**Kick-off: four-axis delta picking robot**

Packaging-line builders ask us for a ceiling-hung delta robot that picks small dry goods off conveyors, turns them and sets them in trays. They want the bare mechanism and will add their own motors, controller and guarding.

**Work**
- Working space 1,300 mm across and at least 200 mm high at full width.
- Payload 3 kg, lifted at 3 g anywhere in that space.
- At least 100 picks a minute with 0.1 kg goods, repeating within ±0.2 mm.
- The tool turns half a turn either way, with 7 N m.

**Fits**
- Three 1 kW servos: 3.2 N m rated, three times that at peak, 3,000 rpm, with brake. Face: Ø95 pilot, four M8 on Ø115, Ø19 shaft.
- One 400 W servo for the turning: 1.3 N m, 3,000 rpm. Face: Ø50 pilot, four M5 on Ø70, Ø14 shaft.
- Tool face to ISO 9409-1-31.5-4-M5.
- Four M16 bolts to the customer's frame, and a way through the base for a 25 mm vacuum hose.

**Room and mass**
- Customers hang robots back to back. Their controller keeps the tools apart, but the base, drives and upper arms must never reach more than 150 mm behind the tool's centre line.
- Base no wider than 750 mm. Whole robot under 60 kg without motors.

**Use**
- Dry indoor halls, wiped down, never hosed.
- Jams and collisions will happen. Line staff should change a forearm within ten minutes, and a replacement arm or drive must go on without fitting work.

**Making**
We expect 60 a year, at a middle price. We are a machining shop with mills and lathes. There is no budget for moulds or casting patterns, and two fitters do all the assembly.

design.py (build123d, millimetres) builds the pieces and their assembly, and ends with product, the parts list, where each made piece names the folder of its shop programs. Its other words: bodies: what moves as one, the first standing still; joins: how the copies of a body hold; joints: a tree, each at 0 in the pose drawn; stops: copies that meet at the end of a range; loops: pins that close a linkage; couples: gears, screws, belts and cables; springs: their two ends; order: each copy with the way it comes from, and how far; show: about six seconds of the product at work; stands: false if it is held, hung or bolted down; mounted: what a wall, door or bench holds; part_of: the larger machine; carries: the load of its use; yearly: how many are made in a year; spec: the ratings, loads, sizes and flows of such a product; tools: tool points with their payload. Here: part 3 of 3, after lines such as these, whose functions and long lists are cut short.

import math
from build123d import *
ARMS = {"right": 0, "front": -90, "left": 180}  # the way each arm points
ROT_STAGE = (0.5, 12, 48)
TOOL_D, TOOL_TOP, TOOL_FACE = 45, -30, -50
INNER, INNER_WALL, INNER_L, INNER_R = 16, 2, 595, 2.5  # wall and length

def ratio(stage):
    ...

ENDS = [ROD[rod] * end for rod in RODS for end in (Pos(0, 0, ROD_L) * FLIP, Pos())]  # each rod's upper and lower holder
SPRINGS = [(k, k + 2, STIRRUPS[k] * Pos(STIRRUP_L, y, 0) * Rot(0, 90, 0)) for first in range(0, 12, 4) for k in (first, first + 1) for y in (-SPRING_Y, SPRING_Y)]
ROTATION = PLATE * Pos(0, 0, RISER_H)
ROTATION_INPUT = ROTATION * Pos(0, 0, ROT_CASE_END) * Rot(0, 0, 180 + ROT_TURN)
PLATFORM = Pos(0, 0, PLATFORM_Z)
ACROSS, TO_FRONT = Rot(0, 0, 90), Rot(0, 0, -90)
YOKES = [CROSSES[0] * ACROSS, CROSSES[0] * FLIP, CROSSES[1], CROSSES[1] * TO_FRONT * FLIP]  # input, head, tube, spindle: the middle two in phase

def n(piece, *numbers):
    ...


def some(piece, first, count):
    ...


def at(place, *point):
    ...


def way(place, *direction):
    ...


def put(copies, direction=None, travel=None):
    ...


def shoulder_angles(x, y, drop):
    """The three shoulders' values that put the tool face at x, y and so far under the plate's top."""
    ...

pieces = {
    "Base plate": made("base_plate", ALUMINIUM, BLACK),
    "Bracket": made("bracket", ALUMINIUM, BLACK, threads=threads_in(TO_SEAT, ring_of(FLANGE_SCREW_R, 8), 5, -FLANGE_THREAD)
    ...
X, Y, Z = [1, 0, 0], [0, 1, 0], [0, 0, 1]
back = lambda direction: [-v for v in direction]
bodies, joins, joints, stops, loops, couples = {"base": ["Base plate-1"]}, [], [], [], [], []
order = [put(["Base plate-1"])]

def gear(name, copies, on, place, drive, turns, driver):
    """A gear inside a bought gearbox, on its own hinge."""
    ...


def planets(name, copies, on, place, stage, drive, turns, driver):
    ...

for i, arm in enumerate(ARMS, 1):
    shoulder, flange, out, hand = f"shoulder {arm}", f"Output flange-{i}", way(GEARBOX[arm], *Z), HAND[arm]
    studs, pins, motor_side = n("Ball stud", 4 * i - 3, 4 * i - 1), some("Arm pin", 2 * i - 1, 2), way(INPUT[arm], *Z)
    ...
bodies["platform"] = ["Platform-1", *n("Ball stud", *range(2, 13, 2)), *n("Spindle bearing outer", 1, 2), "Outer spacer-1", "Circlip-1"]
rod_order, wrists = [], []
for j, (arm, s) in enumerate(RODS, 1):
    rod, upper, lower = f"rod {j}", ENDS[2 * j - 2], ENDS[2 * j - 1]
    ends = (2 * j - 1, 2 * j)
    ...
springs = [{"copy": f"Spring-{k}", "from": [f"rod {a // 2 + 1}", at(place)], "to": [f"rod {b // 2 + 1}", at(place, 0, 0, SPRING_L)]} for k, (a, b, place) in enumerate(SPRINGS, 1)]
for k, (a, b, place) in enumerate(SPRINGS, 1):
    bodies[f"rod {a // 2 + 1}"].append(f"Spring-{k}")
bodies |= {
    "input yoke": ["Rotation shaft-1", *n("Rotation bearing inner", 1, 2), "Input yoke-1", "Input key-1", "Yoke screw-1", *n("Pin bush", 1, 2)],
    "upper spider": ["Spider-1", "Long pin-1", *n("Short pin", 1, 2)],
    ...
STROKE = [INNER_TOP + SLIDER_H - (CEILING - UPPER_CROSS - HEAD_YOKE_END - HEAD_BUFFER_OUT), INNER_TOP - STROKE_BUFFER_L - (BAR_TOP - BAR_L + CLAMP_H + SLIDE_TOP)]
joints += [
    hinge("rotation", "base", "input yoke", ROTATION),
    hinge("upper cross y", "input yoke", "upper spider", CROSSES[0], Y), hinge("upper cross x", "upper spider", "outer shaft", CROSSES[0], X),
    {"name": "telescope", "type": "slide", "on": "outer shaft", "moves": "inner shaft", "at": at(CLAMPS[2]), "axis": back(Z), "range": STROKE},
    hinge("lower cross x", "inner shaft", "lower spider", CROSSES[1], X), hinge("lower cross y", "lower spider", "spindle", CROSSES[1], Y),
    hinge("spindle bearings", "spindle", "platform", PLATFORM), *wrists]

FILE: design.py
stops += [{"joint": "telescope", "at": STROKE[0], "between": ["Slider-1", "Head buffer-1"]}, {"joint": "telescope", "at": STROKE[1], "between": ["Stroke buffer-1", "Bush half-1"]}]
planets("rotation planet", some("Rotation planet", 1, 3), "input yoke", ROTATION * ACROSS * Pos(0, 0, 35), ROT_STAGE, "rotation", 1, "Rotation shaft-1")
gear("rotation input", ["Rotation input-1", "Rotation bearing inner-3"], "base", ROTATION * Pos(0, 0, 53), "rotation", ratio(ROT_STAGE), "Rotation shaft-1")
YOKE_NAMES = ["Input yoke-1", "Head yoke-1", "Tube yoke-1", "Spindle yoke-1"]
joins += [[f"Pin bush-{2 * k + m}", name, "press"] for k, name in enumerate(YOKE_NAMES) for m in (1, 2)]
joins += [[pin, f"Spider-{k}", "press"] for k in (1, 2) for pin in (f"Long pin-{k}", *n("Short pin", 2 * k - 1, 2 * k))]
joins += [[f"Spindle bearing outer-{k}", "Platform-1", "press"] for k in (1, 2)]
joins += [["Input yoke-1", "Rotation shaft-1", "press"], ["Tool flange-1", "Spindle yoke-1", "press"], ["Circlip-1", "Platform-1", "snap"], ["Access plug-4", "Rotation adapter-1", "press"],
          ["Tube yoke-1", "Inner tube-1", "glue"], ["Slider-1", "Inner tube-1", "glue"], ["Slider pin-1", "Slider-1", "press"],
          ["Stroke buffer-1", "Inner tube-1", "press"], ["Head buffer-1", "Head yoke-1", "press"]]


def bushes(k):
    """A yoke's two bushes go in from inside its fork, and their bores are sized last, by one reamer through both."""
    pin, mouth = way(YOKES[k], *X), way(YOKES[k], 0, 0, -30)
    return [{"put": [f"Pin bush-{2 * k + m}"], "path": [[s * 8 * v for v in pin], mouth]} for m, s in ((1, 1), (2, -1))]


def clamped(k):
    return [put([f"Clamp plate-{k}"], back(Y), 20), put([f"Back plate-{k}"], Y, 20), put(some("Clamp screw", 2 * k - 1, 2), back(Y), 35)]


rotation_unit = ["Rotation housing-1", "Rotation cap-1", "Rotation shaft-1", "Rotation input-1", *some("Rotation planet", 1, 3), *some("Rotation bearing outer", 1, 3), *some("Rotation bearing inner", 1, 3), *n("Rotation seal", 1, 2)]
# The whole fourth axis is built on the bench, where the pins of both joints are pressed against an anvil, and goes down through the plate's bore.
order += [
    {"group": "inner shaft", "steps": [
        put(["Inner tube-1"]), put(["Slider-1"], Z, 40), put(["Slider pin-1"], back(Y), 25), put(["Stroke buffer-1"], back(Z), INNER_L + 10), put(["Tube yoke-1"], back(Z), 40), *bushes(2),
        put(["Slide shoe-1"], X, 25), put(["Slide shoe-2"], back(X), 25), put(n("Gib screw", 1, 2), back(Y), 15)]},
    {"group": "head", "steps": [put(["Head yoke-1"]), put(["Head buffer-1"], back(Z), 35), *bushes(1)]},
    {"group": "spindle", "steps": [put(["Spindle yoke-1"]), *bushes(3)]},
    {"group": "telescope", "steps": [
        put(["@inner shaft"]), put(["Bush half-1"], back(Y), 20), put(["Bush half-2"], Y, 20), put(["Guide bar-1"], back(X), 25), put(["Guide bar-2"], X, 25), *clamped(2),
        put(["@head"], Z, 45), *clamped(1), put(["Spider-1"], Z, 30), put(["Long pin-1"], X, 50), put(["Spider-2"], back(Z), 30), put(["Long pin-2"], X, 50),
        put(["@spindle"], back(Z), 40), put(["Short pin-3"], back(Y), 25), put(["Short pin-4"], Y, 25)]},
    {"group": "fourth axis", "steps": [
        put(rotation_unit), put(["Input key-1"], Y, 40), put(["Input yoke-1"], back(Z), 40), put(["Yoke screw-1"], back(Z), 55), *bushes(0),
        put(["Riser-1"], back(Z), 100), put(some("Rotation screw", 1, 4), Z, 110), put(["@telescope"], back(Z), 40), put(["Short pin-1"], back(Y), 25), put(["Short pin-2"], Y, 25)]},
    put(["@fourth axis"], Z, 840), put(some("Riser washer", 1, 4), Z, 20), put(some("Riser bolt", 1, 4), Z, 70),
    put(["Rotation adapter-1"], Z, 35), put(some("Small adapter screw", 1, 4), Z, 45), put(["Access plug-4"], way(ROTATION_INPUT, *X), 20),
    {"group": "platform", "steps": [
        put(["Platform-1"]), *[put([f"Ball stud-{k + 1}"], way(ENDS[k], -1, 0, 0), 17) for k in range(1, 12, 2)],
        put(["Spindle bearing outer-1", "Spindle bearing inner-1"], back(Z), 40), put(["Outer spacer-1", "Inner spacer-1"], back(Z), 35),
        put(["Spindle bearing outer-2", "Spindle bearing inner-2"], back(Z), 25), put(["Circlip-1"], back(Z), 15)]},
    put(["@platform"], back(Z), 55), {"put": ["Spindle key-1"], "path": [[0, -3, 0], [0, 0, -30]]},
    put(["Tool flange-1"], back(Z), 30), put(["End washer-1"], back(Z), 15), put(["End screw-1"], back(Z), 25), put(["Flange set screw-1"], back(Y), 25),
    *rod_order, *[put([f"Spring-{k}"], way(place, *X), 25) for k, (_, _, place) in enumerate(SPRINGS, 1)]]

# Electrics: the robot is sold bare, so it carries no cable, board or sensor. The buyer bolts a servo motor with 24 V holding brake
# and absolute encoder to each adapter: 1 kW, 3.2 N m, 3000 rpm on the arms (93 N m rated, 280 peak and 580 deg/s at a shoulder), 400 W,
# 1.3 N m on the fourth axis (limited to 7 N m, 1800 deg/s). All four stand still; their leads run along the frame to the drives and the
# stop circuit, and the cell's guard keeps hands off the linkage.
# Working space of the tool face: 1300 across from 840 to 1090 under the plate's top, then a cone to 870 across at 1240. The arms need 50 degrees
# up and 98 down for it. Holding 3 kg takes 47 N m at most at a side shoulder, and 89 at the front one, which alone bears all force along y.
# The drives lift 3 kg at 3 g, except within 25 of the rear edge from 1040 to 1115 down, where the limit is 2 g; the controller keeps each shoulder
# to 280 N m, under the gearbox's 300. 120 cycles a minute with 0.1 kg take 78 N m at the peak and 48 N m rms.
product = {
    "name": "Four-axis delta picker, 1300 mm, T layout",
    "yearly": 60,
    "pieces": pieces, "bodies": bodies, "joins": joins, "joints": joints, "stops": stops, "loops": loops, "couples": couples, "springs": springs, "order": order,
    "tools": [{"on": "Tool flange-1", "at": at(PLATFORM, 0, 0, TOOL_FACE), "payload_kg": 3}],
    "carries": [{"on": ["Tool flange-1"], "newtons": 30}],
    "stands": False, "mounted": ["Base plate-1"], "part_of": "picking cell, with the buyer's frame, servo motors and controller",
    "show": [
        {"move": shoulder_angles(-420, -150, 1020), "seconds": 1}, {"move": shoulder_angles(-420, -150, 1150), "seconds": 0.5}, {"move": shoulder_angles(-420, -150, 1020), "seconds": 0.5},
        {"move": {**shoulder_angles(420, 150, 1020), "rotation": 180}, "seconds": 1.5}, {"move": shoulder_angles(420, 150, 1150), "seconds": 0.5}, {"move": shoulder_angles(420, 150, 1020), "seconds": 0.5},
        {"move": {**{f"shoulder {arm}": 0 for arm in ARMS}, "rotation": 0}, "seconds": 1.5}],
    "spec": {"grams": 50000,
             "mates": [["Tool flange-1", "PCD 31.5"], ["Arm adapter-1", "PCD 115"], ["Rotation adapter-1", "PCD 70"]],
             "loads": [{"on": "Tool flange-1", "newtons": 120},  # the full payload, lifted at 3 g
                       {"joint": "telescope", "newtons": 2000},  # all three drives at their peak, against its buffers
                       {"joint": "rotation", "newton_metres": 7}, *[{"joint": f"shoulder {arm}", "newton_metres": 280} for arm in ARMS]]},
}
